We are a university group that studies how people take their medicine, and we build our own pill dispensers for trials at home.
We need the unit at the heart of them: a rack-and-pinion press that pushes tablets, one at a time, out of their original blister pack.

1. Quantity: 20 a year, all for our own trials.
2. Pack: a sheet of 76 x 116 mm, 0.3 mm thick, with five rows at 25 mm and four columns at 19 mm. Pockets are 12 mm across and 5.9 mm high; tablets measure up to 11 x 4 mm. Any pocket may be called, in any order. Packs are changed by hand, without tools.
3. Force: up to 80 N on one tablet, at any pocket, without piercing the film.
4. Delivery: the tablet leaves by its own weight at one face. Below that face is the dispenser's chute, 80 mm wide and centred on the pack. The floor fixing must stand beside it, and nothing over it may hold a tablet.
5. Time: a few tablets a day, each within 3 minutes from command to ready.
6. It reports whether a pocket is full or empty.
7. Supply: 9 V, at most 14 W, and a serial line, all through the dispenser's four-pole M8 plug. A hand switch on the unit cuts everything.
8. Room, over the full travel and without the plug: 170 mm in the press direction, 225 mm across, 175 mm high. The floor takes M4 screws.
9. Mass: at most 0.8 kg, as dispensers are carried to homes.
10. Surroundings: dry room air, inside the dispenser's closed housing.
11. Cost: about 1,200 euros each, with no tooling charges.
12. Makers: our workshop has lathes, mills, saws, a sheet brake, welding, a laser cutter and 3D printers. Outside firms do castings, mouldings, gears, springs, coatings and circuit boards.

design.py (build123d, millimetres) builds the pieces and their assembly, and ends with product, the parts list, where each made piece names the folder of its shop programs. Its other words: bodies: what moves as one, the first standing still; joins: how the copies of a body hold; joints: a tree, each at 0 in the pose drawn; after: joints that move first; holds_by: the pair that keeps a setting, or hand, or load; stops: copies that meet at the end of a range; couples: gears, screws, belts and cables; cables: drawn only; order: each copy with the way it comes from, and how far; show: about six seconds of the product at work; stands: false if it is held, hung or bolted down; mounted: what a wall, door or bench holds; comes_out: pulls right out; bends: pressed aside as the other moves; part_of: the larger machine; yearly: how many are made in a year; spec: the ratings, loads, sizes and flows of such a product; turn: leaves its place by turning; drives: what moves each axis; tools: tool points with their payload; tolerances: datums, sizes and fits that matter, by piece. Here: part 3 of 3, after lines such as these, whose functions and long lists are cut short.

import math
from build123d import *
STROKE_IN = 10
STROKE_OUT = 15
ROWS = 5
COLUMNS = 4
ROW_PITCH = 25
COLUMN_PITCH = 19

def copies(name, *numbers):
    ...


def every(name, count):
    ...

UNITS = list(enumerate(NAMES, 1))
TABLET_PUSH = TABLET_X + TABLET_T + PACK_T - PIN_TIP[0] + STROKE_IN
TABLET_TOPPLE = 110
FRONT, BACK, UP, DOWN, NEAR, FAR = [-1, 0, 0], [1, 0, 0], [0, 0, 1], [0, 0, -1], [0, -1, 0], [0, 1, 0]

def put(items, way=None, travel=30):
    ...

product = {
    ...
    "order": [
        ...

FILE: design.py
        # Box and keepers come off from behind; with the four rack screws out, the carriage comes away with its racks in mesh
        {"group": "carriage", "steps": [
            put(["Moving plate-1"]), put(every("Bracket insert", 7), FRONT), put(every("Carriage insert", 4), BACK),
            *[step for n, name in UNITS for step in (put([f"@drive {n}"], BACK, 80), put([f"Drive screw-{n}"], FRONT, 45))],
            put(every("Keeper", 2), BACK, 50), put(copies("Carriage screw", 1, 2), BACK, 50),
            put(["@selector"], FRONT, 45), put(every("Bracket screw", 3), FRONT, 45), put(["Lift strip-1"], FRONT, 45), put(every("Strip screw", 4), FRONT, 45),
            put(["@box"], BACK, 50), put(copies("Carriage screw", 3, 4), BACK, 50),
        ]},
        {"group": "support", "steps": [put(["Pack support-1"]), put(every("Holder insert", 3), FRONT)]},
        {"group": "pack", "steps": [put(["Blister pack-1"]), put(every("Tablet", ROWS * COLUMNS), FRONT)]},
        {"group": "inlet", "steps": [
            put(["Inlet-1"]), put(every("Inlet insert", 2), DOWN),
            {"put": ["Connector-1"], "path": [[0, -9, 0], [0, 0, -25]]}, put(["Connector nut-1"], FAR),
            put(["Stop switch-1", "Stop lever-1"], DOWN, 45), put(["Switch nut-1"], UP),
        ]},
        {"group": "press", "steps": [
            put(["Backing plate-1"]), put(every("Cleat insert", 6), FRONT), put(every("Cleat", 3), FRONT), put(every("Cleat screw", 6), FRONT),
            put(["Foot cleat-1"], FRONT), put(every("Foot screw", 3), BACK), put(["@support"], BACK), put(every("Holder screw", 3), FRONT),
            put(["@carriage"], BACK), put(every("Rack screw", 4), FRONT),
        ]},
        put(["Base-1"]), put(["@inlet"], UP), put(every("Inlet screw", 2), DOWN), put(["@press"], UP), put(every("Base screw", 4), DOWN), put(["@pack"], UP, 140),
    ],
    "show": [
        {"move": {"press": -STROKE_OUT}, "seconds": 1},
        {"move": {"lift": 3 * ROW_PITCH, "cross": 3 * COLUMN_PITCH}, "seconds": 1.5},
        {"move": {"lift": 0, "cross": 0}, "seconds": 1.5},
        {"move": {"press": STROKE_IN - TABLET_PUSH}, "seconds": 1},
        {"move": {"press": STROKE_IN, "tablet.slide": TABLET_PUSH}, "seconds": 1},
        {"move": {"tablet.turn": TABLET_TOPPLE}, "seconds": 0.4},
        {"move": {"press": 0}, "seconds": 1},
    ],
}
